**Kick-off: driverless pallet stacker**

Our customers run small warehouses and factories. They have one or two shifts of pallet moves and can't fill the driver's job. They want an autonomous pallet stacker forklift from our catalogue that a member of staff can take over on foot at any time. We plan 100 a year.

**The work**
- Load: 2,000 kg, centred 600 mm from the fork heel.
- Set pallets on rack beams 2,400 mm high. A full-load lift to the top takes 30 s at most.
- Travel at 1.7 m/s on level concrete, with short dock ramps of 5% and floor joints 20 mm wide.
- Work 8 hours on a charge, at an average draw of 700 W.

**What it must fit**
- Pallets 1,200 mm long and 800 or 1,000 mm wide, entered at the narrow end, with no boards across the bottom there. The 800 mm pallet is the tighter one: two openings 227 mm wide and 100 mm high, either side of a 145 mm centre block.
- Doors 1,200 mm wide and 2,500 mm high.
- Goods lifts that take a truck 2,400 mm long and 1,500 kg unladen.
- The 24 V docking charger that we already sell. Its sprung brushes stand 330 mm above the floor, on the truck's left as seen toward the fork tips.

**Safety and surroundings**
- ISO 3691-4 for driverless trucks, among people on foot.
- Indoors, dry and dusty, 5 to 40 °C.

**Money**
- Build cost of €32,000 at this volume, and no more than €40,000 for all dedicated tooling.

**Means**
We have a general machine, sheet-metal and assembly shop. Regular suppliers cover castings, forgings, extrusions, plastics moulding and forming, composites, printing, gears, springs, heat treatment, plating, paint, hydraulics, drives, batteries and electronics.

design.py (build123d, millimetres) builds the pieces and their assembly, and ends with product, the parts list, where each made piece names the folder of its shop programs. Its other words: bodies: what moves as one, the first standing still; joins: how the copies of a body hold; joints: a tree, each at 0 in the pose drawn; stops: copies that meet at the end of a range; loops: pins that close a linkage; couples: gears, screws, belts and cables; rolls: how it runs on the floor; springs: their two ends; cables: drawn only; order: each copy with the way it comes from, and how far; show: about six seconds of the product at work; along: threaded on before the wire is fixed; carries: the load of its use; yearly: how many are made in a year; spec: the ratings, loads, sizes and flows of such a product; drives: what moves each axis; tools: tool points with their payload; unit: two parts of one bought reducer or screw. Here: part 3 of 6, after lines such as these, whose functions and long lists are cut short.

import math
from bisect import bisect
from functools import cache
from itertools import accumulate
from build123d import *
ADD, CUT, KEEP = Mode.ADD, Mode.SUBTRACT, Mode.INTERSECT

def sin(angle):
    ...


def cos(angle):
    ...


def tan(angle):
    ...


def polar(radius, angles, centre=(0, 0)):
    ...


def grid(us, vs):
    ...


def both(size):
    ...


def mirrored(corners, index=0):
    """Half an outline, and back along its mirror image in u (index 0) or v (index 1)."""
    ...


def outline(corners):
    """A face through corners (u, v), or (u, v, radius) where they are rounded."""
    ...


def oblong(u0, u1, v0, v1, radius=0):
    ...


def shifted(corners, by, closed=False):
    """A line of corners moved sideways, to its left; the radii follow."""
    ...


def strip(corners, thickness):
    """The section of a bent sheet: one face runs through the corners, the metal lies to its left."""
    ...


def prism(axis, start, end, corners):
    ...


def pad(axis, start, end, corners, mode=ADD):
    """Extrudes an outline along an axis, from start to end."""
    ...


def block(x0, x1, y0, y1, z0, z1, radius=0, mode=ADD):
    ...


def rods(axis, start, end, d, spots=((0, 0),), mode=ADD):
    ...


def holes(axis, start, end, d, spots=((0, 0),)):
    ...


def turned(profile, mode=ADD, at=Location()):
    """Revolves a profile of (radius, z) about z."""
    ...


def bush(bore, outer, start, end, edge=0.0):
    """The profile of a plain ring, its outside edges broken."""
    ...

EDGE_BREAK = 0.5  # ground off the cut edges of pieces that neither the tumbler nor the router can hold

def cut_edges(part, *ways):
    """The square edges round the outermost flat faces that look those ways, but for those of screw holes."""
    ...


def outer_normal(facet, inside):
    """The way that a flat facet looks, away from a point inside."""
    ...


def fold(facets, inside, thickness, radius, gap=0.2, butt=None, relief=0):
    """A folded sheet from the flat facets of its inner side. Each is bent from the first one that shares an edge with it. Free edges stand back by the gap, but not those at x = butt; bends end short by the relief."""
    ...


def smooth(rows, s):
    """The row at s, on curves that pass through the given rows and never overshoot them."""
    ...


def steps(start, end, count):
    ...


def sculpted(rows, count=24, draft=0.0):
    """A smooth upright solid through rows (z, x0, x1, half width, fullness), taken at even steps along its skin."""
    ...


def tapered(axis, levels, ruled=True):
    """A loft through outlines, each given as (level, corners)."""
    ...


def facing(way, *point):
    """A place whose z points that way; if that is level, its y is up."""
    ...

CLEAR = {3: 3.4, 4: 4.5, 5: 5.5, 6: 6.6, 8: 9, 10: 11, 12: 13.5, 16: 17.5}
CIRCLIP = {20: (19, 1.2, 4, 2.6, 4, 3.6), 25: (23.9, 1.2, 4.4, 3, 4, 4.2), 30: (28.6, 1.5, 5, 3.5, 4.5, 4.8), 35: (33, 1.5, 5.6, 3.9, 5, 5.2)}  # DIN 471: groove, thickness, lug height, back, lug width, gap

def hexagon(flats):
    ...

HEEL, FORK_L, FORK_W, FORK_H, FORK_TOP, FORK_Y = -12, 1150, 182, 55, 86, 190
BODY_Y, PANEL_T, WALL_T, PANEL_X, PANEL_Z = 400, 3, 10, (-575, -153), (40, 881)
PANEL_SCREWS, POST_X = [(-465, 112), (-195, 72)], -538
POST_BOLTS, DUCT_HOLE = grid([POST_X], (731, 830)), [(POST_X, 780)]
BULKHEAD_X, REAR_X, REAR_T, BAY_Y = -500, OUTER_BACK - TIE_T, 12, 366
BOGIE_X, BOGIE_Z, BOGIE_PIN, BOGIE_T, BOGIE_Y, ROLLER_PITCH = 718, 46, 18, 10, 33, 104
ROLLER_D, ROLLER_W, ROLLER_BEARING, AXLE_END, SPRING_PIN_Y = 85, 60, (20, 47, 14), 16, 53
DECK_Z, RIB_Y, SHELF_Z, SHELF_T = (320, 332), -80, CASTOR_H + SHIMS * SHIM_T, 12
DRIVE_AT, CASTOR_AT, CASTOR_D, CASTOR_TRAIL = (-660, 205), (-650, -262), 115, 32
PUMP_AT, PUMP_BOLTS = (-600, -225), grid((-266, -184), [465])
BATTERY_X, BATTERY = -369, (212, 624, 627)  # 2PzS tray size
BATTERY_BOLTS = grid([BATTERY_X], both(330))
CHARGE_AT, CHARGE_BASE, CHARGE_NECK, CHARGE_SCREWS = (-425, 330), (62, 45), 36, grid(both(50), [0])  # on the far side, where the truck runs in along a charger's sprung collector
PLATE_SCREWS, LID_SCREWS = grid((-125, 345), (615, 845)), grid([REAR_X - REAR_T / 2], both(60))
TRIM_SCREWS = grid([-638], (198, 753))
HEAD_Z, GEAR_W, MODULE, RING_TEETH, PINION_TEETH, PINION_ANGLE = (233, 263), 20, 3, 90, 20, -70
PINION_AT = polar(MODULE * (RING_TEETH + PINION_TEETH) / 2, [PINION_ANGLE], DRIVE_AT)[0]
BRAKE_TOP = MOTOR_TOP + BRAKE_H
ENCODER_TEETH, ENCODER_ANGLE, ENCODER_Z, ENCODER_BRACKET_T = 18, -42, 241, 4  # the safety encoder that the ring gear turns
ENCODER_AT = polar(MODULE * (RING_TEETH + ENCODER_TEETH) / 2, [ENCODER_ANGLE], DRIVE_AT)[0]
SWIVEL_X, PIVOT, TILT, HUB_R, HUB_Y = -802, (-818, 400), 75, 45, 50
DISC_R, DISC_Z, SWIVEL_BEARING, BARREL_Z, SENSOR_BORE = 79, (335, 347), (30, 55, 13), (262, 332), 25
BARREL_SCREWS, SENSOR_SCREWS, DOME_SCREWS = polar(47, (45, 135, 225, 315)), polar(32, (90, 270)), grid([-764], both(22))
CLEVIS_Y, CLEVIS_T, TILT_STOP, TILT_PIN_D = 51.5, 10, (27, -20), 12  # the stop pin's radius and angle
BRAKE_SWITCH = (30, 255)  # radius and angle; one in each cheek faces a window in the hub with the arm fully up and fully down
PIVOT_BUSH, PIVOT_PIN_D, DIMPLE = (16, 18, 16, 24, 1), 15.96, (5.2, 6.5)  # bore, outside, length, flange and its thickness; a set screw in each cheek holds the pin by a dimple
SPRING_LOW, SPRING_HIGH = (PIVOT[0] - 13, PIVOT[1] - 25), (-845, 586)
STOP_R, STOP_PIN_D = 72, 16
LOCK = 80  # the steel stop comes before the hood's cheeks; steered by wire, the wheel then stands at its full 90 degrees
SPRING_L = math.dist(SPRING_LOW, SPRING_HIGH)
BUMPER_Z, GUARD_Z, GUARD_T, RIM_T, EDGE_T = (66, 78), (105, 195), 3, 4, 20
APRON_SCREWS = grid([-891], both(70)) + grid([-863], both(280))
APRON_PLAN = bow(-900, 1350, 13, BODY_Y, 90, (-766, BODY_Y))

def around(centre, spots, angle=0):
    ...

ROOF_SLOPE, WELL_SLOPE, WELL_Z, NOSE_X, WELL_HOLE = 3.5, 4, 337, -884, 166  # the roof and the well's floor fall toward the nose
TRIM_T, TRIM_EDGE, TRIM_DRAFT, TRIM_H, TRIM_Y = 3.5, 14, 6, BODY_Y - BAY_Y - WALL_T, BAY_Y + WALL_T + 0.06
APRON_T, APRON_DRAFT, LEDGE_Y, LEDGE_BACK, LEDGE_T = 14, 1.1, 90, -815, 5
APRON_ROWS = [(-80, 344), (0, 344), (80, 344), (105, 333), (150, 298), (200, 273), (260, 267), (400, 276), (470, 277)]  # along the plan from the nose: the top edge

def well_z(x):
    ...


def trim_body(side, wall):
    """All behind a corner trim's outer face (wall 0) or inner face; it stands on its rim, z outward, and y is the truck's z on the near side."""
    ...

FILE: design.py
def make_corner_trim(side):
    with BuildPart() as trim:
        add(trim_body(side, 0))
        add(trim_body(side, TRIM_T), mode=CUT)
        split(bisect_by=Plane.XY)
        holes("z", -1, 10, CLEAR[6], [(x, -side * z) for x, z in TRIM_SCREWS])
    return trim.part


@cache
def apron_body():
    """The cast skirt, with the ledge ahead of the tiller."""
    plan = Wire(outline(APRON_PLAN).edges().sort_by(Axis.X)[:-1])
    wires, foot, lean = [], BUMPER_Z[1], tan(APRON_DRAFT)
    for t in steps(0, 1, 60):
        p, way = plan.position_at(t), plan.tangent_at(t)
        inward_way = Vector(-way.Y, way.X) * math.copysign(1, Vector(-way.Y, way.X).dot(Vector(-700, 0) - p))
        top = smooth(APRON_ROWS, abs(t - 0.5) * plan.length)[1]
        half = lambda z: APRON_T / 2 - (z - GUARD_Z[1]) * lean
        at = lambda across, z: p + inward_way * (APRON_T / 2 + across) + Vector(0, 0, z)
        r = half(top)
        corners = [at(half(top - r), top - r), at(half(foot), foot), at(-half(foot), foot), at(-half(top - r), top - r)]
        wires.append(Wire([Edge.make_three_point_arc(corners[3], at(0, top), corners[0]), *[Edge.make_line(a, b) for a, b in zip(corners, corners[1:])]]))
    end, front = APRON_PLAN[0][0], NOSE_X - 12
    with BuildPart() as apron:
        add(Solid.make_loft(wires))
        pad("y", -450, 450, [(end - 0.5, foot - 1), (end + 9, foot - 1), (end + 9, 400), (end - 0.5 - 320 * lean, 400)], CUT)
        ledge = prism("y", -LEDGE_Y, LEDGE_Y, [(x, well_z(x) + rise) for x, rise in ((front, 2), (LEDGE_BACK, 1), (LEDGE_BACK, 1 + LEDGE_T), (front, 2 + LEDGE_T))])
        add((ledge & prism("z", 300, 400, shifted(APRON_PLAN, APRON_T / 2))) - Solid.make_cylinder(WELL_HOLE / 2, 400, Plane((SWIVEL_X, 0, 0))))
    return apron.part


SCANNER_LEAD = (-786, 150)


def make_apron():
    with BuildPart() as apron:
        add(apron_body())
        holes("z", BUMPER_Z[1], BUMPER_Z[1] + 24, 8, APRON_SCREWS)
        holes("y", -420, 420, 14, [SCANNER_LEAD])
    return apron.part


def cap_profile():
    return [(0, 27), (31, 27), (32, 26), (32, 6), (31, 5), (9, 5), (9, 0), (0, 0)]


def make_hood_knob():
    # holds the hood down by its stud
    with BuildPart() as knob:
        turned(cap_profile())
        rods("z", -24, 0, 6)
    return knob.part


# ------------------------------------------------------------------ tiller
# z; front and back x; half width; fullness
ARM_ROWS = [(398, -860, -776, 47, 5), (430, -866, -790, 47, 4.5), (465, -870, -810, 41, 4), (520, -872, -819, 36, 3.5), (700, -873, -821, 35, 3.5), (840, -870, -815, 37, 3.5), (916, -861, -795, 46, 3.5)]
ARM_TOP, ARM_WALL, ARM_DRAFT, HEAD_DRAFT, HUB_SIDE = 915, 5.5, 1.5, 1.1, 30
HEAD_ROWS = [(ARM_TOP - 3, -861.5, -795.5, 45.5, 3.5), (940, -861.3, -789, 50.5, 3.5), (972, -854, -780, 72, 3.3), (994, -850, -774, 116, 3), (1016, -847, -772, 156, 3), (1050, -843, -773, 181, 3), (1095, -838, -776, 189, 3.4), (1140, -831, -781, 186.5, 4)]
HEAD_SEAM = [(16, 1003, 6), (54, 1048, 10), (140, 1044, 25), (168, 1075, 30), (172, 1126, 10), (220, 1140)]
GRIP_X, GRIP_D, CONSOLE_TOP, THROTTLE = -806, 34, 1168, (-796, 1182)
CONSOLE_ROWS = [(1030, -842, -776, 34, 4), (1080, -840, -764, 38, 5), (CONSOLE_TOP, -836, -752, 37, 6)]
NECK, CONSOLE_WAY = oblong(-841, -790, -26, 26, 5), oblong(-834, -808, -20, 20, 6)
SPIGOT_Z, NECK_Z, TONGUE_Z, LOOP_Y = 885, 966, 1024, 69
SPIGOT_WAY, FLOOR_WAY = oblong(-848, -817.5, -28.5, 28.5, 14), oblong(-849, -823, -22, 22, 6)  # cored so as to leave even walls
NECK_BOSS = (14, -823, -815)  # inside the spigot, for its screw's thread: diameter and ends
NECK_SCREW_Z, BELLY_SCREWS, THROTTLE_SCREWS = 897, grid([-819], both(14)), grid([-782], both(14))
GRIP_SCREWS = [*[(-777.5, y, 984) for y in both(11)], *[(-777.5, side * y, 1034) for side in both(1) for y in (84, 108)]]
BELLY_STROKE, BELLY_BASE, BELLY_X, BELLY_LEAD = 5, oblong(-835, -809, -30, 30, 7), -822, (-820, -796)


@cache
def arm_body(allowance=0.0):
    """The allowance lies on the hub's two faces, which are milled."""
    lean = HUB_Y * tan(ARM_DRAFT)
    with BuildPart() as arm:
        add(sculpted(ARM_ROWS, draft=ARM_DRAFT))
        turned(mirrored([(0, -HUB_Y - allowance), (HUB_R - lean - 3 - allowance, -HUB_Y - allowance), (HUB_R - lean, 3 - HUB_Y), (HUB_R, 0)], 1), at=facing("+y", PIVOT[0], 0, PIVOT[1]))
        pad("x", -900, -750, [(-60, ARM_TOP - 60 * tan(ARM_DRAFT)), (0, ARM_TOP), (60, ARM_TOP - 60 * tan(ARM_DRAFT)), (60, 930), (-60, 930)], CUT)
    return arm.part

@cache
def arm_core():
    """The room inside the arm, with a print at each end."""
    outside = [*ARM_ROWS[:-1], *(smooth(ARM_ROWS, z) for z in (865, 890)), ARM_ROWS[-1]]
    rows = [(z, x0 + ARM_WALL, x1 - ARM_WALL, min(half - ARM_WALL, HUB_SIDE - 1 if z < 800 else half), n) for z, x0, x1, half, n in outside]
    lean, r = HUB_SIDE * tan(ARM_DRAFT), HUB_R - ARM_WALL
    mouth = around(PIVOT, [*polar(20, [-154]), *polar(66, [-154]), (-50, -85), (50, -85), *polar(66, [-30]), *polar(20, [-30])])
    with BuildPart() as core:
        add(sculpted([(PIVOT[1] + 6, PIVOT[0] - 36, PIVOT[0] + 30, *rows[0][3:]), *rows[1:], (ARM_TOP + 40, *(a + (b - a) * 1.5 for a, b in zip(rows[-2][1:], rows[-1][1:])))], draft=ARM_DRAFT))
        turned([(0, -HUB_SIDE), (r - lean, -HUB_SIDE), (r, 0), (r - lean, HUB_SIDE), (0, HUB_SIDE)], at=facing("+y", PIVOT[0], 0, PIVOT[1]))
        add(tapered("y", [(-HUB_SIDE, shifted(mouth, lean, True)), (0, mouth), (HUB_SIDE, shifted(mouth, lean, True))]))
    return core.part


TILT_PIN = polar(TILT_STOP[0], [TILT_STOP[1]], PIVOT)[0]
BRAKE_WINDOWS = polar(BRAKE_SWITCH[0], (BRAKE_SWITCH[1], BRAKE_SWITCH[1] - TILT), PIVOT)
NECK_BACK = smooth(ARM_ROWS, NECK_SCREW_Z)[2]


def countersink(x, y, z):
    """For an ISO 10642 M5 screw whose head lies at x, driven from the back."""
    turned([(0, -16), (2.75, -16), (2.75, -2.85), (9.1, 3.5), (0, 3.5)], CUT, facing("+x", x, y, z))


def make_tiller_arm():
    with BuildPart() as arm:
        add(arm_body())
        add(arm_core(), mode=CUT)
        holes("y", *both(HUB_Y), PIVOT_BUSH[1], [PIVOT])
        holes("y", *both(HUB_Y), TILT_PIN_D, [TILT_PIN])
        holes("y", *both(HUB_Y), 12, BRAKE_WINDOWS)
        holes("y", *both(HUB_Y), 8, [SPRING_HIGH])
        countersink(NECK_BACK - 0.5, 0, NECK_SCREW_Z)
    return arm.part


@cache
def head_shape(wall):
    return sculpted([(z + 0.8 * wall, x0 + wall, x1 - wall, half - wall, n) for z, x0, x1, half, n in HEAD_ROWS], 30, HEAD_DRAFT)


def seam_side():
    return prism("x", -900, -700, mirrored([*HEAD_SEAM, (220, 800)]))


@cache
def grip_body():
    """The black part of the head: the console and both loops."""
    window = [(43, 1064, 26), (150, 1060, 34), (152, 1106, 40), (176, 1150), (176, 1200, 12), (43, 1200, 12)]
    with BuildPart() as grip:
        add(head_shape(0) - seam_side())
        for side in both(1):
            flared = [(x, [(side * y, z, r) for y, z, r in shifted(window, -more, True)]) for x, more in ((-856, 16), (-836, 5), (GRIP_X, 0), (-780, 5), (-760, 16))]
            add(tapered("x", flared, False), mode=CUT)
            path = Edge.make_spline([(GRIP_X, side * y, z) for y, z in ((168, 1105), (166, 1128), (150, 1151), (118, 1164), (81, 1175))], [(0, 0, 1), (0, -side, 0.28)])
            bar = Solid.sweep(Face(Wire.make_circle(GRIP_D / 2, Plane(path.position_at(0)))), path)
            add(bar.fillet(4, bar.faces().sort_by_distance(path.position_at(1))[0].edges()))
            add([Solid.make_cylinder(GRIP_D / 2 + 0.8, 3, Plane(path.position_at(t), z_dir=path.tangent_at(t))) for t in steps(0.5, 0.94, 8)])  # ribs
        add(sculpted(CONSOLE_ROWS, 6))
        add(seam_side(), mode=CUT)
    return grip.part


def tongue(side):
    return oblong(-826, NECK[1][0], *sorted((side * 72, side * 136)), 10)


@cache
def yoke_casting():
    spigot = [(z, x0 + ARM_WALL + 1, x1 - ARM_WALL - 1, half - ARM_WALL - 1, n) for z, x0, x1, half, n in (smooth(ARM_ROWS, z) for z in (SPIGOT_Z, ARM_TOP + 1))]
    hollow = mirrored([(33, NECK_Z - 7, 4), (33, 1012, 4), (56, 1040, 3), (65, 1040, 3), (65, TONGUE_Z - 7, 4), (143, TONGUE_Z - 7, 4), (143, 1038, 4), (174, 1072, 4), (176, 1096), (200, 1096), (200, ARM_TOP + 8)])
    with BuildPart() as yoke:
        add(head_shape(0) & seam_side())
        pad("x", -900, -750, mirrored([(0, ARM_TOP + 0.1), (60, ARM_TOP + 0.1 - 60 * tan(ARM_DRAFT)), (60, 900)]), CUT)
        add(sculpted([(z, spigot[1][1], spigot[0][2], spigot[0][3], 3.5) for z in (SPIGOT_Z, ARM_TOP + 2)], 2))
        add(head_shape(ARM_WALL) & prism("x", -900, -700, hollow), mode=CUT)
        pad("z", SPIGOT_Z, ARM_TOP + 9, SPIGOT_WAY, CUT)
        pad("z", ARM_TOP + 9, NECK_Z, FLOOR_WAY, CUT)
        rods("x", *NECK_BOSS[1:], NECK_BOSS[0], [(0, NECK_SCREW_Z)])
        pad("z", NECK_Z - 1, 1060, shifted(NECK, -0.3, True), CUT)
        for side in both(1):
            pad("z", TONGUE_Z - 1, 1060, shifted(tongue(side), -0.3, True), CUT)
    return yoke.part


def make_tiller_yoke():
    with BuildPart() as yoke:
        add(yoke_casting())
        holes("x", -826, NECK_BACK, 5, [(0, NECK_SCREW_Z)])
        for screw in GRIP_SCREWS:
            countersink(*screw)
    return yoke.part


def make_tiller_console():
    with BuildPart() as console:
        add(grip_body() & prism("x", -900, -700, oblong(*both(LOOP_Y), 990, CONSOLE_TOP + 1)))
        pad("z", NECK_Z, 1040, NECK)
        pad("z", NECK_Z, 1040, CONSOLE_WAY, CUT)
        add(tapered("z", [(1040, CONSOLE_WAY), *[(z, oblong(-828, -774, -24, 24, 6)) for z in (1085, CONSOLE_TOP - 8)]]), mode=CUT)
        holes("z", 1100, CONSOLE_TOP, CLEAR[4], BELLY_SCREWS + THROTTLE_SCREWS)
        holes("z", 1100, CONSOLE_TOP, 8, grid((*BELLY_LEAD, THROTTLE_SCREWS[0][0]), [0]))
        holes("z", 990, 1090, 8, THROTTLE_SCREWS)  # driver access
        holes("x", NECK[1][0] - 12, NECK[1][0], 6, [screw[1:] for screw in GRIP_SCREWS[:2]])
        shield = mirrored([(5, 1090, 4), (18, 1106, 20), (30, 1134), (30, 1160)])
        seams = prism("x", -850, -800, shield) - prism("x", -850, -800, shifted(shield, 1.2, True)) - prism("z", 1153, 1170, oblong(-860, -740, -50, 50)) + prism("z", 1152, 1153.2, oblong(-860, -740, -50, 50))
        add(seams - sculpted([(z, x0 + 0.8, x1 - 0.8, half - 0.8, n) for z, x0, x1, half, n in CONSOLE_ROWS], 6), mode=CUT)
    return console.part


def make_tiller_loop(side):
    with BuildPart() as loop:
        add(grip_body() & prism("x", -900, -700, oblong(*sorted((side * LOOP_Y, side * 220)), 990, 1250)))
        pad("z", TONGUE_Z, 1052, tongue(side))
        holes("x", NECK[1][0] - 12, NECK[1][0], 6, [screw[1:] for screw in GRIP_SCREWS[2:] if screw[1] * side > 0])
    return loop.part


def make_belly_switch():
    with BuildPart() as switch:
        pad("z", CONSOLE_TOP, CONSOLE_TOP + 24, BELLY_BASE)
        holes("z", CONSOLE_TOP + 18, CONSOLE_TOP + 24, 8.2, [(BELLY_X, 0)])
        holes("z", CONSOLE_TOP + 14 - BELLY_STROKE, CONSOLE_TOP + 18, 12.4, [(BELLY_X, 0)])
        holes("z", CONSOLE_TOP, CONSOLE_TOP + 12, 4, BELLY_SCREWS)
    return switch.part


def make_belly_button():
    """Slides down over its switch; the head of its plunger ends the stroke both ways."""
    skirt = CONSOLE_TOP + BELLY_STROKE + 1
    with BuildPart() as button:
        pad("y", -36, 36, [(-838, skirt), (-806, skirt), (-806, 1211), (-799, 1228), (-846, 1228, 26)])
        fillet(button.edges().filter_by(lambda e: abs(e.center().Y) > 35 and e.center().Z > skirt + 1 and (e.center().X < -812 or e.center().Z > 1227)), 9)
        pad("z", skirt, skirt + 24, shifted(BELLY_BASE, -0.2, True), CUT)
        turned([(0, CONSOLE_TOP + 14), (6, CONSOLE_TOP + 14), (6, CONSOLE_TOP + 18), (4, CONSOLE_TOP + 18), (4, skirt + 25), (0, skirt + 25)], at=Pos(BELLY_X, 0))
    return button.part


def make_throttle_case():
    with BuildPart() as case:
        pad("y", -35, 35, [(-805, CONSOLE_TOP), (-752, CONSOLE_TOP), (-752, 1212, 22), (-796, 1226), (-805, 1204)])
        holes("y", -35, 35, 8.06, [THROTTLE])
        holes("y", -5.05, 5.05, 14, [THROTTLE])
        holes("z", CONSOLE_TOP, CONSOLE_TOP + 12, 4, THROTTLE_SCREWS)
    return case.part


def make_throttle_shaft():
    with BuildPart() as shaft:
        rods("y", -60, 60, 8)
        rods("y", -5, 5, 13.8)
        for side in both(1):
            block(3, 5, side * 37, side * 60, -5, 5, mode=CUT)
    return shaft.part


def make_horn_key():
    with BuildPart() as key:
        pad("y", -30, 30, [(-752, 1172), (-740, 1176, 5), (-738, 1212, 6), (-749, 1214, 3), (-752, 1194)])
    return key.part


def make_butterfly():
    """z runs outward from the head; y is up and down, the same both ways."""
    wing = lambda s: mirrored([(-30 * s, 16 * s, 13 * s), (-8 * s, 38 * s, 12 * s), (20 * s, 26 * s, 10 * s), (44 * s, 7 * s, 5 * s)], 1)
    with BuildPart() as butterfly:
        add(tapered("z", [(0, wing(1)), (12, wing(1)), (36, wing(0.55))]))
        pad("z", 0, 24, Face(Wire.make_circle(4.1)) - outline(oblong(3.1, 5, -5, 5)), CUT)
    return butterfly.part


def barrel_profile():
    (low, high), seat, width = BARREL_Z, SWIVEL_BEARING[1] / 2 - 0.01, SWIVEL_BEARING[2]
    return [(seat + 0.5, low), (36.5, low), (37, low + 0.5), (37, DECK_Z[0] - 12), (55, DECK_Z[0] - 12), (55, DECK_Z[0]), (37, DECK_Z[0]), (37, high - 0.5), (36.5, high), (seat + 0.5, high), (seat, high - 0.5),
            (seat, high - width), (25, high - width), (25, low + width), (seat, low + width), (seat, low + 0.5)]


def make_swivel_housing():
    with BuildPart() as housing:
        turned(barrel_profile())
        holes("z", DECK_Z[0] - 12, DECK_Z[0], CLEAR[8], BARREL_SCREWS)
        holes("z", BARREL_Z[0], BARREL_Z[0] + 14, 4, SENSOR_SCREWS)
    return housing.part


SENSOR_Z = BARREL_Z[0] - 24
SENSOR_HUB, SET_SCREW_Z = SENSOR_Z - 10, SENSOR_Z - 5


def swivel_profile():
    r, end, groove, (low, high), top = SWIVEL_BEARING[0] / 2 - 0.005, SENSOR_BORE / 2 - 0.01, CIRCLIP[30][0] / 2, BARREL_Z, DISC_Z[1]
    return [(6, SENSOR_HUB), (end - 0.5, SENSOR_HUB), (end, SENSOR_HUB + 0.5), (end, low - 4.5), (r - 0.5, low - 4.5), (r, low - 4), (r, low - 1.6), (groove, low - 1.6), (groove, low), (r, low),
            (r, high), (18, high), (18, DISC_Z[0]), (15, DISC_Z[0]), (15, top - 5), (10, top), (8, top), (6, top - 2)]  # bevelled for the weld


def make_swivel_shaft():
    with BuildPart() as shaft:
        turned(swivel_profile())
    return shaft.part


def make_turntable():
    free = LOCK + math.degrees(math.asin(STOP_PIN_D / 2 / STOP_R))  # the stop pin runs in this cut-out
    with BuildPart() as disc:
        rods("z", *DISC_Z, 2 * DISC_R)
        pad("z", *DISC_Z, outline([(0, 0), *polar(150, (-free, -45, 0, 45, free))]) - Face(Wire.make_circle(STOP_R - STOP_PIN_D / 2 - 1.5)), CUT)
        holes("z", *DISC_Z, 30.3)
        holes("z", *DISC_Z, 5, [(x - SWIVEL_X, y) for x, y in DOME_SCREWS])
    return disc.part


CHEEK_FRONT, CHEEK_MIDDLE = -24, CLEVIS_Y + CLEVIS_T / 2


def make_clevis_cheek(tapped=True):
    foot, (r, start) = DISC_Z[1] - PIVOT[1], TILT_STOP
    with BuildPart() as cheek:
        with BuildSketch(Plane.XZ):
            add(outline([(CHEEK_FRONT, foot), (11, foot), (11, foot + 10, 4), (21, foot + 10, 4), (21, foot), (42, foot), (42, 14, 12), (24, 34, 10), (4, 34, 12), (CHEEK_FRONT, 12, 12)]))  # the notch passes the switch's lead
            SlotArc(Edge.make_three_point_arc(*polar(r, (start, start + TILT / 2, start + TILT))), TILT_PIN_D + 0.6, mode=CUT)
            Circle(PIVOT_BUSH[0] / 2, mode=CUT)
            with Locations(*polar(BRAKE_SWITCH[0], BRAKE_SWITCH[1:])):
                Circle(4, mode=CUT)
        extrude(amount=CLEVIS_T / 2, both=True)
        if tapped:
            holes("x", CHEEK_FRONT, 0, 5)
    return cheek.part


def make_spring_lug():
    foot, eye = DISC_Z[1] - PIVOT[1], (SPRING_LOW[0] - PIVOT[0], SPRING_LOW[1] - PIVOT[1])
    with BuildPart() as lug:
        pad("y", 0, 8, [(20, foot), (35, foot), (35, -30, 6), (14, -13, 6), (eye[0] - 8.5, eye[1] + 8.5, 8), (eye[0] - 8.5, eye[1] - 8.5, 8), (20, eye[1] - 8.5, 8)])
        holes("y", 0, 8, 8, [eye])
    return lug.part


def pivot_pin_profile():
    return bush(0, PIVOT_PIN_D, *both(CLEVIS_Y + CLEVIS_T), 1)


def make_pivot_pin():
    with BuildPart() as pin:
        turned(pivot_pin_profile())
        r, floor = DIMPLE[0] / 2, DIMPLE[1]
        for z in both(CHEEK_MIDDLE):
            turned([(0, floor - r / tan(59)), (r, floor), (r, PIVOT_PIN_D), (0, PIVOT_PIN_D)], CUT, facing("+x", 0, 0, z))
    return pin.part


def make_brake_switch():
    """z is 0 on its sensing face."""
    with BuildPart() as switch:
        rods("z", 0, 16, 8)
    return switch.part


def make_neck_insert():
    with BuildPart() as insert:
        turned(bush(5, 6, -8, 0))
    return insert.part


def make_pivot_bush():
    bore, outer, length, flange, thick = PIVOT_BUSH
    with BuildPart() as sleeve:
        turned([(bore / 2, -length), (outer / 2, -length), (outer / 2, 0), (flange / 2, 0), (flange / 2, thick), (bore / 2, thick)])
    return sleeve.part


def make_spring_pin():
    with BuildPart() as pin:
        turned([(0, -17), (3.5, -17), (4, -16.5), (4, 0), (6, 0), (6, 2), (0, 2)])
    return pin.part


def make_gas_spring_tube():
    """z runs from the upper eye down toward the rod."""
    with BuildPart() as tube:
        turned([(0, 6), (4, 6), (4, 16), (11, 18), (11, 128), (5.03, 128), (5.03, 118), (9.5, 118), (9.5, 24), (0, 24)])
        rods("y", -4, 4, 16)
        holes("y", -4, 4, 8.1)
    return tube.part


def make_gas_spring_rod():
    with BuildPart() as rod:
        turned([(0, 6), (3.9, 6), (3.9, 26), (5, 28), (5, SPRING_L - 115), (9.45, SPRING_L - 115), (9.45, SPRING_L - 107), (0, SPRING_L - 107)])
        rods("y", -4, 4, 16)
        holes("y", -4, 4, 8.1)
    return rod.part


def make_pivot_dome():
    x, z, foot = PIVOT[0] - SWIVEL_X, PIVOT[1], DISC_Z[1]
    shell = lambda wall: [(0, foot - wall), (DISC_R + 2 - wall, foot - wall), (DISC_R + 2 - wall, 464 - wall, 72 - wall), (0, 464 - wall)]
    spots = [(u - SWIVEL_X, y) for u, y in DOME_SCREWS]
    with BuildPart() as dome:
        turned(shell(0))
        turned([(0, foot + 7), (DISC_R + 11, foot + 7), (DISC_R + 11, foot + 10, 2), (0, foot + 16)])  # collar
        turned(shell(2.5), CUT)
        add([Solid.make_cylinder(7, 120, Plane((*s, foot))) & Solid.revolve(Plane.XZ.location * outline(shell(1)), 360, Axis.Z) for s in spots])
        seam = facing("+y", x, 0, z) * Solid.revolve(Plane.XZ.location * outline(bush(72, 75, -100, 100)), 360, Axis.Z)  # round each cheek
        add(seam - Solid.revolve(Plane.XZ.location * outline(shell(0.8)), 360, Axis.Z), mode=CUT)
        holes("z", foot, foot + 8, CLEAR[5], spots)
        holes("z", foot + 8, 480, 10, spots)
        pad("y", *both(CLEVIS_Y), [(-100, foot - 5), (x + 38, foot - 5), (x + HUB_R + 2, z, 40), (x + 35, z + 30), (x + 15, z + 62), (x + 15, 480), (-100, 480)], CUT)
    return dome.part


def make_angle_sensor(outside):
    low, high = SENSOR_Z, BARREL_Z[0]
    with BuildPart() as sensor:
        if outside:
            turned([(16.05, low), (37, low), (37, high), (27, high), (27, high - 5), (16.05, high - 5), (16.05, low + 12.05), (20.05, low + 12.05), (20.05, low + 5.95), (16.05, low + 5.95)])
            holes("z", low, high, CLEAR[4], SENSOR_SCREWS)
        else:
            turned([(SENSOR_BORE / 2, SENSOR_HUB), (18.5, SENSOR_HUB), (18.5, low - 0.5), (16, low - 0.5), (16, low + 6), (20, low + 6), (20, low + 12), (16, low + 12), (16, high - 5), (SENSOR_BORE / 2, high - 5)])
            holes("x", 0, 20, 4, [(0, SET_SCREW_Z)])
    return sensor.part


# ------------------------------------------------------------------ gantry and control box
POST, POST_WALL, POST_FOOT, POST_FRONT = (50, 80), 3, 938, -561
BOX_Y, BOX_Z, BOX_X, BOX_T, BOX_SEAM, BOX_CREASE = 436, (1738, 2140), (-793, -508), 2, -567, -742
BOX_FLOOR, FLANGE_T, FOOT_T, DUCT_FOOT, DUCT_W = (1740, 1744), 8, 6, 682, 60
FOOT_TOP, RIB_T, RIB_H, RIB_X = 1005, 8, 25, 22.5  # two ribs inside each duct
SIDE, ROOF, FACE = BOX_Y - BOX_T, BOX_Z[1] - BOX_T, BOX_X[0] + BOX_T  # the inner faces of the cover
ROOF_Y, EAVES, FACE_Y, FACE_Z = 381, 2085, 386, (1789, 2068)
BOX_SECTION = [(SIDE, BOX_Z[0]), (SIDE, EAVES, 2), (ROOF_Y, ROOF, 2), (-ROOF_Y, ROOF, 2), (-SIDE, EAVES, 2), (-SIDE, BOX_Z[0])]
FLANGE_BOLTS = [(-585, 285), (-585, 380), (-530, 285)]
DUCT_BLOCKS, DUCT_SCREW_Y, DUCT_SCREW_Z = (1046, 1490), 422, (1020, 1464, 1516)
COVER_SCREWS, LIP_SCREWS = grid([-650], both(261)), grid([-720], both(200))
BUTTONS, SPARE_HOLES = grid((241, 136, 31), [1981]), grid((241, 136, 31), [1878])  # 22.3 holes to IEC 60947-5-1
CORNER_HOLES, CHIN_HOLES = grid(both(361), [1809]), (19, 40)  # the latter by their distance back from the face
SPEAKER_AT, BEACON_AT, PROJECTOR_AT = (-136, 1928), (-642, 2007), (-642, 1872)
SPEAKER_SCREWS, BEACON_SCREWS, PROJECTOR_SCREWS = grid(both(32), both(32)), polar(33, (90, 210, 330)), grid(both(14), [0])
LIDAR_X, PEDESTAL_TOP, PEDESTAL_T, HEIGHT, TRAY_T = -655, 2241, 2, 2275, 4
SHELF_NOSE, LIDAR_SHELF, LIDAR_PAD, SHELF_RIB_Y = -700, (120, 8), (96, 3), 52  # the lidar stands on the welded frame, and the cover slides off under its tray
TRAY_Z = ROOF + LIDAR_PAD[1]
LIDAR_SCREWS, PEDESTAL_SCREWS, PEDESTAL_Y = grid((LIDAR_X - 32, LIDAR_X + 32), both(32)), grid((-652, -586), [2154]), 123
FRONT_CAMERA, CAMERA_Y = (-764, 2162), 33
RACK_X, RACK_SCREWS = BOX_X[1] - 3 - 10, grid(both(330), (1772, 2050))
SCREEN, SCREEN_TILT, SCREEN_T = (330, 198, 50), 20, 1.5
SCREEN_PLACE = Location(Plane((-662, 355, 1258), x_dir=(0, -1, 0), z_dir=(-cos(SCREEN_TILT), 0, sin(SCREEN_TILT))))
SCREEN_SCREWS, SCREEN_SWITCHES = grid((-132, 64), both(55)), [(128, 45), (128, -40)]
POST_CAMERA, POST_CAMERA_SCREWS = (272, 1593), grid((258, 286), [1593])
ANTENNA_AT = (-620, 120)
SCREEN_LEAD_Z, POST_LEAD, CAMERA_LEAD, ROOF_LEAD, SELECTOR_LEAD = 1222, (POST_X, 360), (-612, POST_CAMERA[0]), (-592, 0), (-5, -85)  # holes for cables
DUCT_LEADS = grid([POST_X + 2], both(416))


def make_gantry_post():
    x, y = POST[0] / 2, POST[1] / 2
    with BuildPart() as post:
        block(-x, x, -y, y, POST_FOOT, BOX_FLOOR[0] - FLANGE_T, 5)
        block(POST_WALL - x, x - POST_WALL, POST_WALL - y, y - POST_WALL, POST_FOOT, BOX_FLOOR[0], 5 - POST_WALL, CUT)
        holes("x", -x, 0, 20, [(0, SCREEN_LEAD_Z)])  # the screen's leads; on the near post it faces the mast
    return post.part


def make_post_foot():
    back = POST_X + DUCT_W / 2
    with BuildPart() as foot:
        pad("y", *both(FOOT_T / 2), [(-597, DUCT_FOOT, 4), (back, DUCT_FOOT, 4), (back, POST_FOOT), (POST_FRONT + POST[0], POST_FOOT + 3), (POST_FRONT + POST[0], FOOT_TOP), (POST_FRONT, FOOT_TOP), (POST_FRONT, 926), (-575, 926, 4), (-597, 824, 40)])
        holes("y", *both(FOOT_T), CLEAR[10], POST_BOLTS)
        holes("y", *both(FOOT_T), 30, DUCT_HOLE)
        holes("y", *both(FOOT_T), 9, [(-583, 730)])
    return foot.part


def make_foot_rib():
    low = DUCT_FOOT + 12
    with BuildPart() as rib:
        pad("x", *both(RIB_T / 2), [(0, low), (6, low), (RIB_H, low + 90), (RIB_H, FOOT_TOP - 40), (6, FOOT_TOP), (0, FOOT_TOP)])
    return rib.part


def make_post_flange():
    with BuildPart() as flange:
        block(-600, POST_FRONT + POST[0], 262, BODY_Y, *both(FLANGE_T / 2), 4)
        holes("z", *both(FLANGE_T), 8, FLANGE_BOLTS)
        holes("z", *both(FLANGE_T), 30, [POST_LEAD])
    return flange.part


def make_post_gusset():
    with BuildPart() as gusset:
        pad("x", -3, 3, [(0, 0), (0, -56), (-6, -56), (-48, -6), (-48, 0)])
    return gusset.part


def make_duct_block():
    with BuildPart() as duct_block:
        pad("x", -10, 10, oblong(0, 31, -38, 38))
        holes("x", -10, 10, 5, grid([DUCT_SCREW_Y - BODY_Y], both(26)))
    return duct_block.part


def make_cable_duct():
    x, y = DUCT_W / 2, BODY_Y + FOOT_T
    with BuildPart() as duct:
        pad("z", DUCT_FOOT, BOX_Z[0] - 1, strip([(x, y), (x, BOX_Y, 4), (-x, BOX_Y, 4), (-x, y)], BOX_T))
        holes("y", SIDE, BOX_Y, 24, [(0, z) for _, z in POST_BOLTS])
        holes("x", -x, x, CLEAR[5], grid([DUCT_SCREW_Y], DUCT_SCREW_Z))
        pad("x", -x, x, oblong(y + 4, y + 10, 1296, 1316, 2), CUT)  # for a cable tie
    return duct.part


def make_box_floor():
    back = BOX_X[1] - 3
    with BuildPart() as floor:
        pad("z", *BOX_FLOOR, mirrored([(BOX_CREASE + 8, SIDE - 1, 3), (BOX_SEAM, SIDE - 1), (BOX_SEAM, SIDE), (back, SIDE)], 1))
        for side in both(1):
            holes("z", *BOX_FLOOR, CLEAR[8], [(x, side * y) for x, y in FLANGE_BOLTS])
            holes("z", *BOX_FLOOR, 30, [(POST_X, side * POST_LEAD[1])])
        holes("z", *BOX_FLOOR, 24, DUCT_LEADS)
        holes("z", *BOX_FLOOR, 4, LIP_SCREWS)
        holes("z", *BOX_FLOOR, 14, [CAMERA_LEAD])
        holes("z", *BOX_FLOOR, CLEAR[10], [ANTENNA_AT])
    return floor.part


def make_box_back(broken=True):
    with BuildPart() as back:
        pad("x", BOX_X[1] - 3, BOX_X[1], BOX_SECTION)
        if broken:
            chamfer(cut_edges(back.part, "+x") + cut_edges(back.part, "-x").group_by(Axis.Z)[0], EDGE_BREAK)
    return back.part


def make_box_frame(broken=True):
    with BuildPart() as frame:
        pad("x", BOX_SEAM + 0.8, BOX_X[1], strip(BOX_SECTION, -BOX_T))
        if broken:
            chamfer(cut_edges(frame.part, "+x", "-x", "-z"), EDGE_BREAK)
    return frame.part


def make_roof_bracket():
    with BuildPart() as bracket:
        block(COVER_SCREWS[0][0] - 14, BOX_X[1] - 3, -15, 15, ROOF - 4, ROOF)
        holes("z", ROOF - 4, ROOF, 4, [(COVER_SCREWS[0][0], 0)])
    return bracket.part


def make_lidar_shelf():
    with BuildPart() as shelf:
        block(SHELF_NOSE, BOX_X[1] - 3, *both(LIDAR_SHELF[0] / 2), ROOF - LIDAR_SHELF[1], ROOF)
        holes("z", 0, ROOF, CLEAR[5], LIDAR_SCREWS)
        holes("z", 0, ROOF, 20, [ROOF_LEAD])
    return shelf.part


def make_lidar_pad():
    with BuildPart() as plate:
        block(SHELF_NOSE + 4, BOX_SEAM - 5, *both(LIDAR_PAD[0] / 2), ROOF, TRAY_Z, 4)
        holes("z", ROOF, TRAY_Z, CLEAR[5], LIDAR_SCREWS)
        holes("z", ROOF, TRAY_Z, 20, [ROOF_LEAD])
    return plate.part


def make_shelf_rib():
    back, top = BOX_X[1] - 3, ROOF - LIDAR_SHELF[1]
    with BuildPart() as rib:
        pad("y", -3, 3, [(back, top), (SHELF_NOSE + 10, top), (SHELF_NOSE + 10, top - 8), (back - 20, top - 55), (back, top - 55)])
    return rib.part


def make_rack_rail():
    with BuildPart() as rail:
        pad("x", 0, 10, oblong(-12, 12, 1756, 2066, 2))
        holes("x", 0, 10, 6, [(0, z) for y, z in RACK_SCREWS if y > 0])
    return rail.part


EAVES_WAYS = [(0, side, 1) for side in both(1)]


def make_box_wrapper(broken=True):
    with BuildPart() as wrapper:
        pad("x", BOX_CREASE, BOX_SEAM, strip(BOX_SECTION, -BOX_T))
        holes("z", ROOF, BOX_Z[1], CLEAR[4], COVER_SCREWS)
        block(SHELF_NOSE - 4, BOX_SEAM + 10, *both(LIDAR_PAD[0] / 2 + 4), ROOF, BOX_Z[1], 6, CUT)
        holes("y", *both(BOX_Y), CLEAR[4], around(BEACON_AT, BEACON_SCREWS) + around(PROJECTOR_AT, PROJECTOR_SCREWS))
        holes("y", *both(BOX_Y), 24, [(-648, 1776), BEACON_AT])
        holes("y", *both(BOX_Y), 8, [(-648, 1912), PROJECTOR_AT])
        for side in both(1):
            block(-731, -722, side * 200, side * 278, ROOF, BOX_Z[1], 2, CUT)
            add(Solid.make_cylinder(14, 10, Plane((-651, side * ((SIDE + ROOF_Y) / 2 - 2), (EAVES + ROOF) / 2 - 2), z_dir=(0, side, 1))), mode=CUT)
        if broken:
            chamfer(cut_edges(wrapper.part, "+x", "+y", "-y", "+z", "-z", *EAVES_WAYS), EDGE_BREAK)  # the root of the weld to the front stays square
    return wrapper.part


def box_facets(side):
    """The chamfer down one side of the front, and the corner facet above it."""
    slant = FACE_Z[1] - 32
    edge = [(FACE, side * FACE_Y, FACE_Z[0]), (FACE, side * FACE_Y, slant), (BOX_CREASE, side * SIDE, EAVES), (BOX_CREASE, side * SIDE, BOX_FLOOR[0])]
    return edge, [(FACE, side * FACE_Y, slant), (FACE, side * (FACE_Y - 32), FACE_Z[1]), (BOX_CREASE, side * ROOF_Y, ROOF), (BOX_CREASE, side * SIDE, EAVES)]


def front_facets():
    (near_edge, near_corner), (far_edge, far_corner) = box_facets(-1), box_facets(1)
    face = [near_edge[0], near_edge[1], near_corner[1], far_corner[1], far_edge[1], far_edge[0]]
    brow, chin = [near_corner[1], near_corner[2], far_corner[2], far_corner[1]], [near_edge[0], near_edge[3], far_edge[3], far_edge[0]]
    lip = [near_edge[3], (BOX_CREASE + 36, 36 - SIDE, BOX_FLOOR[0]), (BOX_CREASE + 36, SIDE - 36, BOX_FLOOR[0]), far_edge[3]]
    return [face, brow, chin, lip, near_edge, far_edge, near_corner, far_corner]


BOX_INSIDE = (-600, 0, 1950)
FRONT_WAYS = [tuple(outer_normal(facet, BOX_INSIDE)) for facet in front_facets()]


def make_box_front(broken=True):
    with BuildPart() as front:
        fold(front_facets(), BOX_INSIDE, BOX_T, 2 * BOX_T, 0.6, BOX_CREASE, 2)
        holes("x", BOX_X[0], FACE, 22.3, BUTTONS + SPARE_HOLES + [SPEAKER_AT])  # the spare holes stay open
        holes("x", BOX_X[0], FACE, CLEAR[4], around(SPEAKER_AT, SPEAKER_SCREWS))
        holes("z", BOX_Z[0], BOX_FLOOR[0], CLEAR[4], LIP_SCREWS)
        for y, z in CORNER_HOLES:
            pad("x", BOX_X[0], FACE, oblong(y - 11, y + 11, z - 11, z + 11, 6), CUT)
        add([Solid.make_cylinder(4, 10, Plane((FACE + back, 0, FACE_Z[0] - back), z_dir=(1, 0, 1)).offset(-5)) for back in CHIN_HOLES], mode=CUT)
        if broken:
            chamfer(cut_edges(front.part, *FRONT_WAYS).filter_by(lambda e: e.length > 3 * BOX_T), EDGE_BREAK)  # not in the bends' reliefs
    return front.part


TRAY_TOP = TRAY_Z + TRAY_T


def make_lidar_tray():
    y = PEDESTAL_Y - PEDESTAL_T - 0.2
    with BuildPart() as tray:
        pad("x", -664, -574, strip([(-y, TRAY_TOP + 24), (-y, TRAY_Z, 8), (y, TRAY_Z, 8), (y, TRAY_TOP + 24)], TRAY_T))
        pad("z", TRAY_Z, TRAY_TOP, mirrored([(-664, y - 10), (-732, y - 10, 2)], 1))
        holes("z", TRAY_Z, TRAY_TOP, CLEAR[5], LIDAR_SCREWS)
        holes("z", TRAY_Z, TRAY_TOP, 20, [ROOF_LEAD])
        holes("y", -y, y, 4, PEDESTAL_SCREWS)
    return tray.part


def make_lidar_pedestal():
    low, high = mirrored([(-568, PEDESTAL_Y), (-668, PEDESTAL_Y), (-730, 50)], 1), mirrored([(-571, 85), (-683, 85), (-712, 38)], 1)
    with BuildPart() as pedestal:
        add(tapered("z", [(TRAY_TOP + 0.3, low), (2190, low), (PEDESTAL_TOP, high)]))
        add(tapered("z", [(TRAY_TOP - 1, shifted(low, PEDESTAL_T, True)), (2189, shifted(low, PEDESTAL_T, True)), (PEDESTAL_TOP - PEDESTAL_T, shifted(high, 0.6 * PEDESTAL_T, True))]), mode=CUT)
        holes("z", 2200, PEDESTAL_TOP, 96, [(LIDAR_X, 0)])
        rods("x", -571, -560, 8, grid(both(88), [2224]))  # studs on its back
        block(-740, -715, -46, 46, TRAY_TOP, 2188, mode=CUT)
        pad("x", -740, -705, oblong(-28, 28, 2208, 2222, 6.5), CUT)
        holes("y", *both(PEDESTAL_Y), CLEAR[4], PEDESTAL_SCREWS)
    return pedestal.part


def make_navigation_lidar():
    with BuildPart() as lidar:
        block(LIDAR_X - 44, LIDAR_X + 44, -44, 44, TRAY_TOP, PEDESTAL_TOP - 8, 14)
        turned([(0, PEDESTAL_TOP - 8), (46, PEDESTAL_TOP - 8), (46, PEDESTAL_TOP), (35, PEDESTAL_TOP + 1), (44, HEIGHT - 6), (47, HEIGHT - 6), (47, HEIGHT, 2), (32, HEIGHT), (31, HEIGHT - 1), (0, HEIGHT - 1)], at=Pos(LIDAR_X, 0))
        holes("z", TRAY_TOP, TRAY_TOP + 14, 5, LIDAR_SCREWS)
    return lidar.part


CAMERA_DISC, CAMERA_DISC_SCREWS = (26, 2), grid([0], (-8, 0, 8))
FRONT_CAMERA_SCREWS = around(FRONT_CAMERA, CAMERA_DISC_SCREWS)


def make_camera_bracket():
    y = CAMERA_Y + 2
    with BuildPart() as bracket:
        pad("z", TRAY_TOP, 2178, strip([(-778, -y), (-714, -y, 4), (-714, y, 4), (-778, y)], 2))
        holes("y", -y, y, 3.4, FRONT_CAMERA_SCREWS)
        holes("x", -720, -710, 12, [(0, FRONT_CAMERA[1])])
    return bracket.part


def make_camera_disc():
    with BuildPart() as disc:
        rods("z", 0, CAMERA_DISC[1], CAMERA_DISC[0])
        holes("z", 0, CAMERA_DISC[1], CLEAR[3], CAMERA_DISC_SCREWS)
    return disc.part


def make_front_camera():
    with BuildPart() as camera:
        block(-798, -745, *both(CAMERA_Y), 2147, 2176, 3)
        pad("x", -798, -797, oblong(-28, 28, 2151, 2172, 2), CUT)
        for side in both(1):
            holes("y", side * CAMERA_Y, side * (CAMERA_Y - 10), 3, FRONT_CAMERA_SCREWS)
    return camera.part


def make_post_camera_tab():
    with BuildPart() as tab:
        pad("x", -4, 0, oblong(246, 350, POST_CAMERA[1] - 24, POST_CAMERA[1] + 24, 4))
        holes("x", -4, 0, CLEAR[4], POST_CAMERA_SCREWS)
    return tab.part


def make_post_camera():
    y, z = POST_CAMERA
    with BuildPart() as camera:
        add(tapered("x", [(0, oblong(y - 30, y + 30, z - 30, z + 34, 5)), (-30, oblong(y - 30, y + 30, z - 36, z + 30, 5)), (-56, oblong(y - 22, y + 22, z - 26, z + 20, 5))]))
        for side in both(1):  # the straps that it tilts in, and their pivot screws
            pad("y", y + side * 28, y + side * 32, [(0, z + 27), (-12, z + 27), (-12, z + 6), (-35, z - 10, 7), (-25, z - 24, 7), (0, z - 4)])
            rods("y", y + side * 32, y + side * 34, 6, [(-25, z - 13)])
        holes("x", -10, 0, 4, POST_CAMERA_SCREWS)
    return camera.part


def make_screen_case(broken=True):
    x, y, deep = SCREEN[0] / 2 - SCREEN_T, SCREEN[1] / 2 - SCREEN_T, -SCREEN[2]
    face = [(-x, -y, -SCREEN_T), (x, -y, -SCREEN_T), (x, y, -SCREEN_T), (-x, y, -SCREEN_T)]
    with BuildPart() as case:
        fold([face, *[[a, b, (*b[:2], deep - 0.2), (*a[:2], deep - 0.2)] for a, b in zip(face, face[1:] + face[:1])]], (0, 0, -20), SCREEN_T, 1.5)
        block(-146, 78, -74, 74, -SCREEN_T, 0, 3, CUT)
        holes("z", -SCREEN_T, 0, 22.3, SCREEN_SWITCHES)
        if broken:
            chamfer(cut_edges(case.part, "+x", "-x", "+y", "-y"), EDGE_BREAK)
    return case.part


def make_screen_back():
    with BuildPart() as back:
        block(*both(SCREEN[0] / 2), *both(SCREEN[1] / 2), -SCREEN[2] - 3, -SCREEN[2], 2)
        holes("z", -60, 0, CLEAR[4], SCREEN_SCREWS)
        holes("z", -60, 0, 16, [(-5, 0), SELECTOR_LEAD])
    return back.part


def make_screen_wedge():
    low, high = ((SCREEN_PLACE * Pos(0, v, -SCREEN[2] - 3)).position for v in both(70))
    with BuildPart() as wedge:
        pad("y", -2, 2, [(low.X, low.Z), (POST_FRONT, low.Z), (POST_FRONT, high.Z), (high.X, high.Z)])
    return wedge.part

def make_touch_screen():
    with BuildPart() as screen:
        block(-162, 94, -88, 90, 0, 8, 5)
        block(-145, 77, -73, 73, -SCREEN[2], 0, 3)
        block(-107.5, 81.5, -47.5, 69.5, 7, 8, mode=CUT)
        block(-140, 80, -66, -58, 7, 8, mode=CUT)
        holes("z", -SCREEN[2], 12 - SCREEN[2], 4, SCREEN_SCREWS)
    return screen.part


def make_screen_glass():
    with BuildPart() as glass:
        block(-106, 80, -46, 68, 7, 8)
    return glass.part


# ------------------------------------------------------------------ switches and lamps; z is 0 on the panel's face
def make_switch_body(collar=12, deep=44):
    with BuildPart() as body:
        turned([(0, -deep), (9.5, -deep), (9.5, -15), (11, -14), (11, 0), (14.5, 0), (14.5, collar), (0, collar)])
    return body.part


def make_button_cap():
    with BuildPart() as cap:
        turned([(0, 12), (14.5, 12), (14.5, 21, 2), (11.5, 21), (11.5, 20), (0, 20)])
    return cap.part


def make_selector():
    with BuildPart() as selector:
        add(make_switch_body(8))
        add(tapered("z", [(8, oblong(-4, 4, -13, 13, 2)), (22, oblong(-2.5, 2.5, -12, 12, 2))]))
    return selector.part


def make_key_switch():
    with BuildPart() as switch:
        add(make_switch_body(12))
        rods("z", 12, 18, 20)
        pad("x", -1.5, 1.5, [(-4, 17), (4, 17), (12, 28, 4), (12, 44, 6), (-12, 44, 6), (-12, 28, 4)])
        holes("x", -1.5, 1.5, 4, [(6, 38)])
    return switch.part


def make_stop_head():
    with BuildPart() as head:
        turned([(0, 16), (14, 16), (15, 31), (20, 32), (20, 38, 2), (0, 40)])
    return head.part


def make_speaker():
    with BuildPart() as speaker:
        block(-40, 40, -40, 40, 0, 15, 2)
        for v in range(-28, 29, 7):
            half = math.sqrt(33 ** 2 - v * v)
            block(-half, half, v - 1.7, v + 1.7, 12, 15, mode=CUT)
        holes("z", 0, 10, 4, SPEAKER_SCREWS)
    return speaker.part


def make_beacon_base():
    with BuildPart() as base:
        turned([(0, 0), (40, 0), (40, 7, 2), (26, 7), (26, 22), (25, 23), (26, 24), (26, 29), (25, 30), (26, 31), (26, 44), (0, 44)])
        holes("z", 0, 7, 4, BEACON_SCREWS)
    return base.part


def make_beacon_lens():
    with BuildPart() as lens:
        turned([(0, 44), (26, 44), (26, 52), (25, 52), (24.5, 80, 7), (0, 81)])
    return lens.part


PROJECTOR_AIM = Pos(0, 0, 24) * Rot(35, 0, 0)  # aimed down at the floor


def make_line_projector():
    with BuildPart() as projector:
        block(-30, 30, -14, 14, 0, 8)
        for x in (-30, 27):
            pad("x", x, x + 3, oblong(-12, 12, 0, 32, 5))
        add(PROJECTOR_AIM * tapered("z", [(-8, oblong(-27, 27, -22, 22, 4)), (14, oblong(-27, 27, -22, 22, 4)), (42, oblong(-27, 27, -16, 16, 4))]))
        rods("x", -33, 33, 7, [(0, 24)])  # the heads of its pivot screws
        for side in both(1):
            pad("x", side * 31, side * 33, around((0, 24), hexagon(3)), CUT)
        holes("z", 0, 8, 4, PROJECTOR_SCREWS)
    return projector.part


def make_projector_lens():
    with BuildPart() as lens:
        add(PROJECTOR_AIM * prism("z", 42, 43, oblong(-24, 24, -13, 13, 3)))
    return lens.part


# ------------------------------------------------------------------ power and control gear
# y and z of its middle; width, height, depth; screw
POWER_GEAR = {"Traction controller": (115, 816, 150, 140, 55, 5), "Pump controller": (-40, 816, 150, 140, 55, 5), "Steering controller": (275, 826, 110, 120, 45, 5),
              "Main contactor": (40, 640, 100, 66, 85, 5), "Main fuse": (-75, 640, 110, 36, 35, 5), "Horn": (-85, 702, 80, 70, 40, 5), "Junction box": (292, 712, 120, 50, 30, 5),
              "Safety module": (165, 710, 110, 56, 40, 5), "Motion monitor": (284, 642, 100, 56, 30, 5)}
BOX_GEAR = {"Navigation computer": (-205, 1975, 200, 150, 70, 4), "Safety controller": (0, 1990, 150, 110, 100, 4), "Ethernet switch": (135, 1985, 80, 130, 90, 4),
            "Radio": (250, 1990, 110, 110, 40, 4), "Converter": (-225, 1820, 150, 100, 45, 4), "Terminal rail": (190, 1820, 220, 50, 45, 4)}
GEAR = {**POWER_GEAR, **BOX_GEAR}
POWER_T, RACK_T, EAR_T, PLUG_H = 8, 6, 4, 8
BOARD, BOARD_AT, BOARD_T, BOARD_LIFT = (100, 70), (-40, 1830), 1.6, 10
BOARD_HOLES = grid(both(BOARD[0] / 2 - 5), both(BOARD[1] / 2 - 5))
BOARD_PLUGS = {"supply": (-26, 27), "inputs": (16, 27), "beacons": (-26, -27), "projectors": (0, -27), "speaker": (26, -27)}
PUMP_MOTOR_AT, MANIFOLD_Z, PRESSURE_PORT, PUMP_TERMINALS = (15, -5), (430, 500), (40, 465), grid([15], (-30, 20))
PUMP_MOTOR_SCREWS, TANK_SCREWS = around(PUMP_MOTOR_AT, grid(both(52), both(52))), grid((-28, 16), (-76, 66))


def ears(name):
    w, h = GEAR[name][2:4]
    return grid(both(w / 2 - 7), both(h / 2 - 10) if h > 125 else [0])


def plugs(name):
    w, h = GEAR[name][2:4]
    return grid(steps(22 - w / 2, w / 2 - 22, (w - 44) // 18), [9 - h / 2])


def gear_spots(table):
    return [(y - u, z + v) for name, (y, z, *_) in table.items() for u, v in ears(name)]


def make_gear_case(name):
    """A bought controller or module: a base with ears, a ribbed case and a row of plugs along its lower edge."""
    _, _, w, h, deep, screw = GEAR[name]
    with BuildPart() as case:
        block(-w / 2, w / 2, -h / 2, h / 2, 0, EAR_T, 4)
        block(14 - w / 2, w / 2 - 14, -h / 2, h / 2, EAR_T, deep, 4)
        for u in steps(22 - w / 2, w / 2 - 22, round(w / 16)):
            block(u - 2, u + 2, -h / 6, h / 2, deep - 4, deep, mode=CUT)
        rods("z", deep, deep + PLUG_H, 13, plugs(name))
        holes("z", 0, EAR_T, CLEAR[screw], ears(name))
    return case.part


def make_power_plate():
    with BuildPart() as plate:
        pad("x", -POWER_T, 0, oblong(-138, 358, 602, 888, 6))
        holes("x", -POWER_T, 0, CLEAR[6], PLATE_SCREWS)
        holes("x", -POWER_T, 0, 5, gear_spots(POWER_GEAR))
    return plate.part


def make_rack_plate():
    with BuildPart() as plate:
        pad("x", -RACK_T, 0, oblong(-344, 344, 1756, 2066, 6))
        holes("x", -RACK_T, 0, CLEAR[6], RACK_SCREWS)
        holes("x", -RACK_T, 0, 4, gear_spots(BOX_GEAR))
        holes("x", -RACK_T, 0, 3, around(BOARD_AT, BOARD_HOLES))
    return plate.part


def make_signal_board():
    with BuildPart() as board:
        block(*both(BOARD[0] / 2), *both(BOARD[1] / 2), 0, BOARD_T)
        holes("z", 0, BOARD_T, 3.2, BOARD_HOLES)
    return board.part


def make_antenna():
    with BuildPart() as antenna:
        turned([(0, -16), (24, -16, 6), (27, 0), (5, 0), (5, 12), (0, 12)])
    return antenna.part


def make_grommet(hole, wall):
    """Its groove takes the wall; z is 0 under its flange."""
    r = hole / 2
    with BuildPart() as grommet:
        turned([(r - 2.5, -wall - 3), (r - 0.5, -wall - 3), (r + 0.8, -wall), (r, -wall), (r, 0), (r + 2, 0), (r + 2, 2), (r - 2.5, 2)])
    return grommet.part


def make_oil_tank():
    with BuildPart() as tank:
        block(-88, 88, -100, 100, 200, MANIFOLD_Z[0], 30)
        rods("z", MANIFOLD_Z[0], MANIFOLD_Z[0] + 22, 32, [(-64, 74)])  # filler
        holes("z", MANIFOLD_Z[0] - 16, MANIFOLD_Z[0], 6, TANK_SCREWS)
    return tank.part


def make_pump_manifold():
    back = BULKHEAD_X - PUMP_AT[0]
    with BuildPart() as manifold:
        block(-44, back, -65, 55, *MANIFOLD_Z, 4)
        block(-40, 28, -85, 75, MANIFOLD_Z[0], MANIFOLD_Z[0] + 8, 6)
        holes("z", *MANIFOLD_Z, CLEAR[6], TANK_SCREWS)
        holes("z", MANIFOLD_Z[1] - 16, MANIFOLD_Z[1], 6, PUMP_MOTOR_SCREWS)
        rods("x", -100, -44, 36, [(-25, 468)])  # proportional lowering valve
        rods("x", -66, -44, 22, [(20, 468)])  # relief valve
        rods("y", 55, 75, 22, [PRESSURE_PORT])  # G3/8 pressure port
        holes("x", back - 24, back, 10, [(y - PUMP_AT[1], z) for y, z in PUMP_BOLTS])
    return manifold.part


def make_pump_motor():
    with BuildPart() as motor:
        block(-44, 74, -65, 55, MANIFOLD_Z[1], MANIFOLD_Z[1] + 8, 6)
        turned([(0, MANIFOLD_Z[1]), (44, MANIFOLD_Z[1]), (44, 512), (63, 516), (63, 715, 10), (0, 715)], at=Pos(*PUMP_MOTOR_AT))
        rods("z", 715, 730, 13, PUMP_TERMINALS)
        holes("z", MANIFOLD_Z[1], MANIFOLD_Z[1] + 8, CLEAR[6], PUMP_MOTOR_SCREWS)
    return motor.part


def make_battery():
    x, y, z = BATTERY[0] / 2, BATTERY[1] / 2, BATTERY[2]
    with BuildPart() as battery:
        block(-x, x, -y, y, 0, z, 6)
        block(-40, 40, -y - 34, y + 34, 0, 8, 6)
        block(-66, 20, -228, -172, z, z + 28, 4)  # charge, power and data plugs
        for side in both(1):  # lifting eyes
            pad("y", side * (y - 16), side * (y - 10), [(-30, z), (30, z), (18, z + 46, 14), (-18, z + 46, 14)])
        holes("y", -y, y, 22, [(0, z + 24)])
        holes("z", 0, 8, CLEAR[12], [(0, v) for _, v in BATTERY_BOLTS])
    return battery.part


def make_charging_plate():
    """z is 0 on the wall. Ramps lead the charger's brushes onto its two pads, and its neck takes the leads through the wall."""
    x, y = CHARGE_BASE
    with BuildPart() as plate:
        block(-x, x, -y, y, 0, 8, 6)
        for v in both(26):
            pad("y", v - 14, v + 14, mirrored([(x, 8), (x - 28, 18)]))
        rods("z", -WALL_T - 4, 0, CHARGE_NECK)
        holes("z", 0, 8, CLEAR[8], CHARGE_SCREWS)
    return plate.part


# ------------------------------------------------------------------ places
DRIVE = Pos(*DRIVE_AT, 0)
PINION = Pos(*PINION_AT, 0) * Rot(0, 0, PINION_ANGLE + 180)
SWIVEL = Pos(SWIVEL_X, 0, 0)
ENCODER, SPEED_ENCODER = Pos(*ENCODER_AT, ENCODER_Z), DRIVE * Pos(0, 0, BRAKE_TOP)
ENCODER_PINION = ENCODER * Rot(0, 0, ENCODER_ANGLE + 180)
ROLLERS = [facing("+y", BOGIE_X + x, y, ROLLER_D / 2) for y in both(FORK_Y) for x in both(ROLLER_PITCH / 2)]
ROLLER_RACES = [at * Pos(0, 0, z) for at in ROLLERS for z in (-ROLLER_W / 2, ROLLER_W / 2 - ROLLER_BEARING[2])]
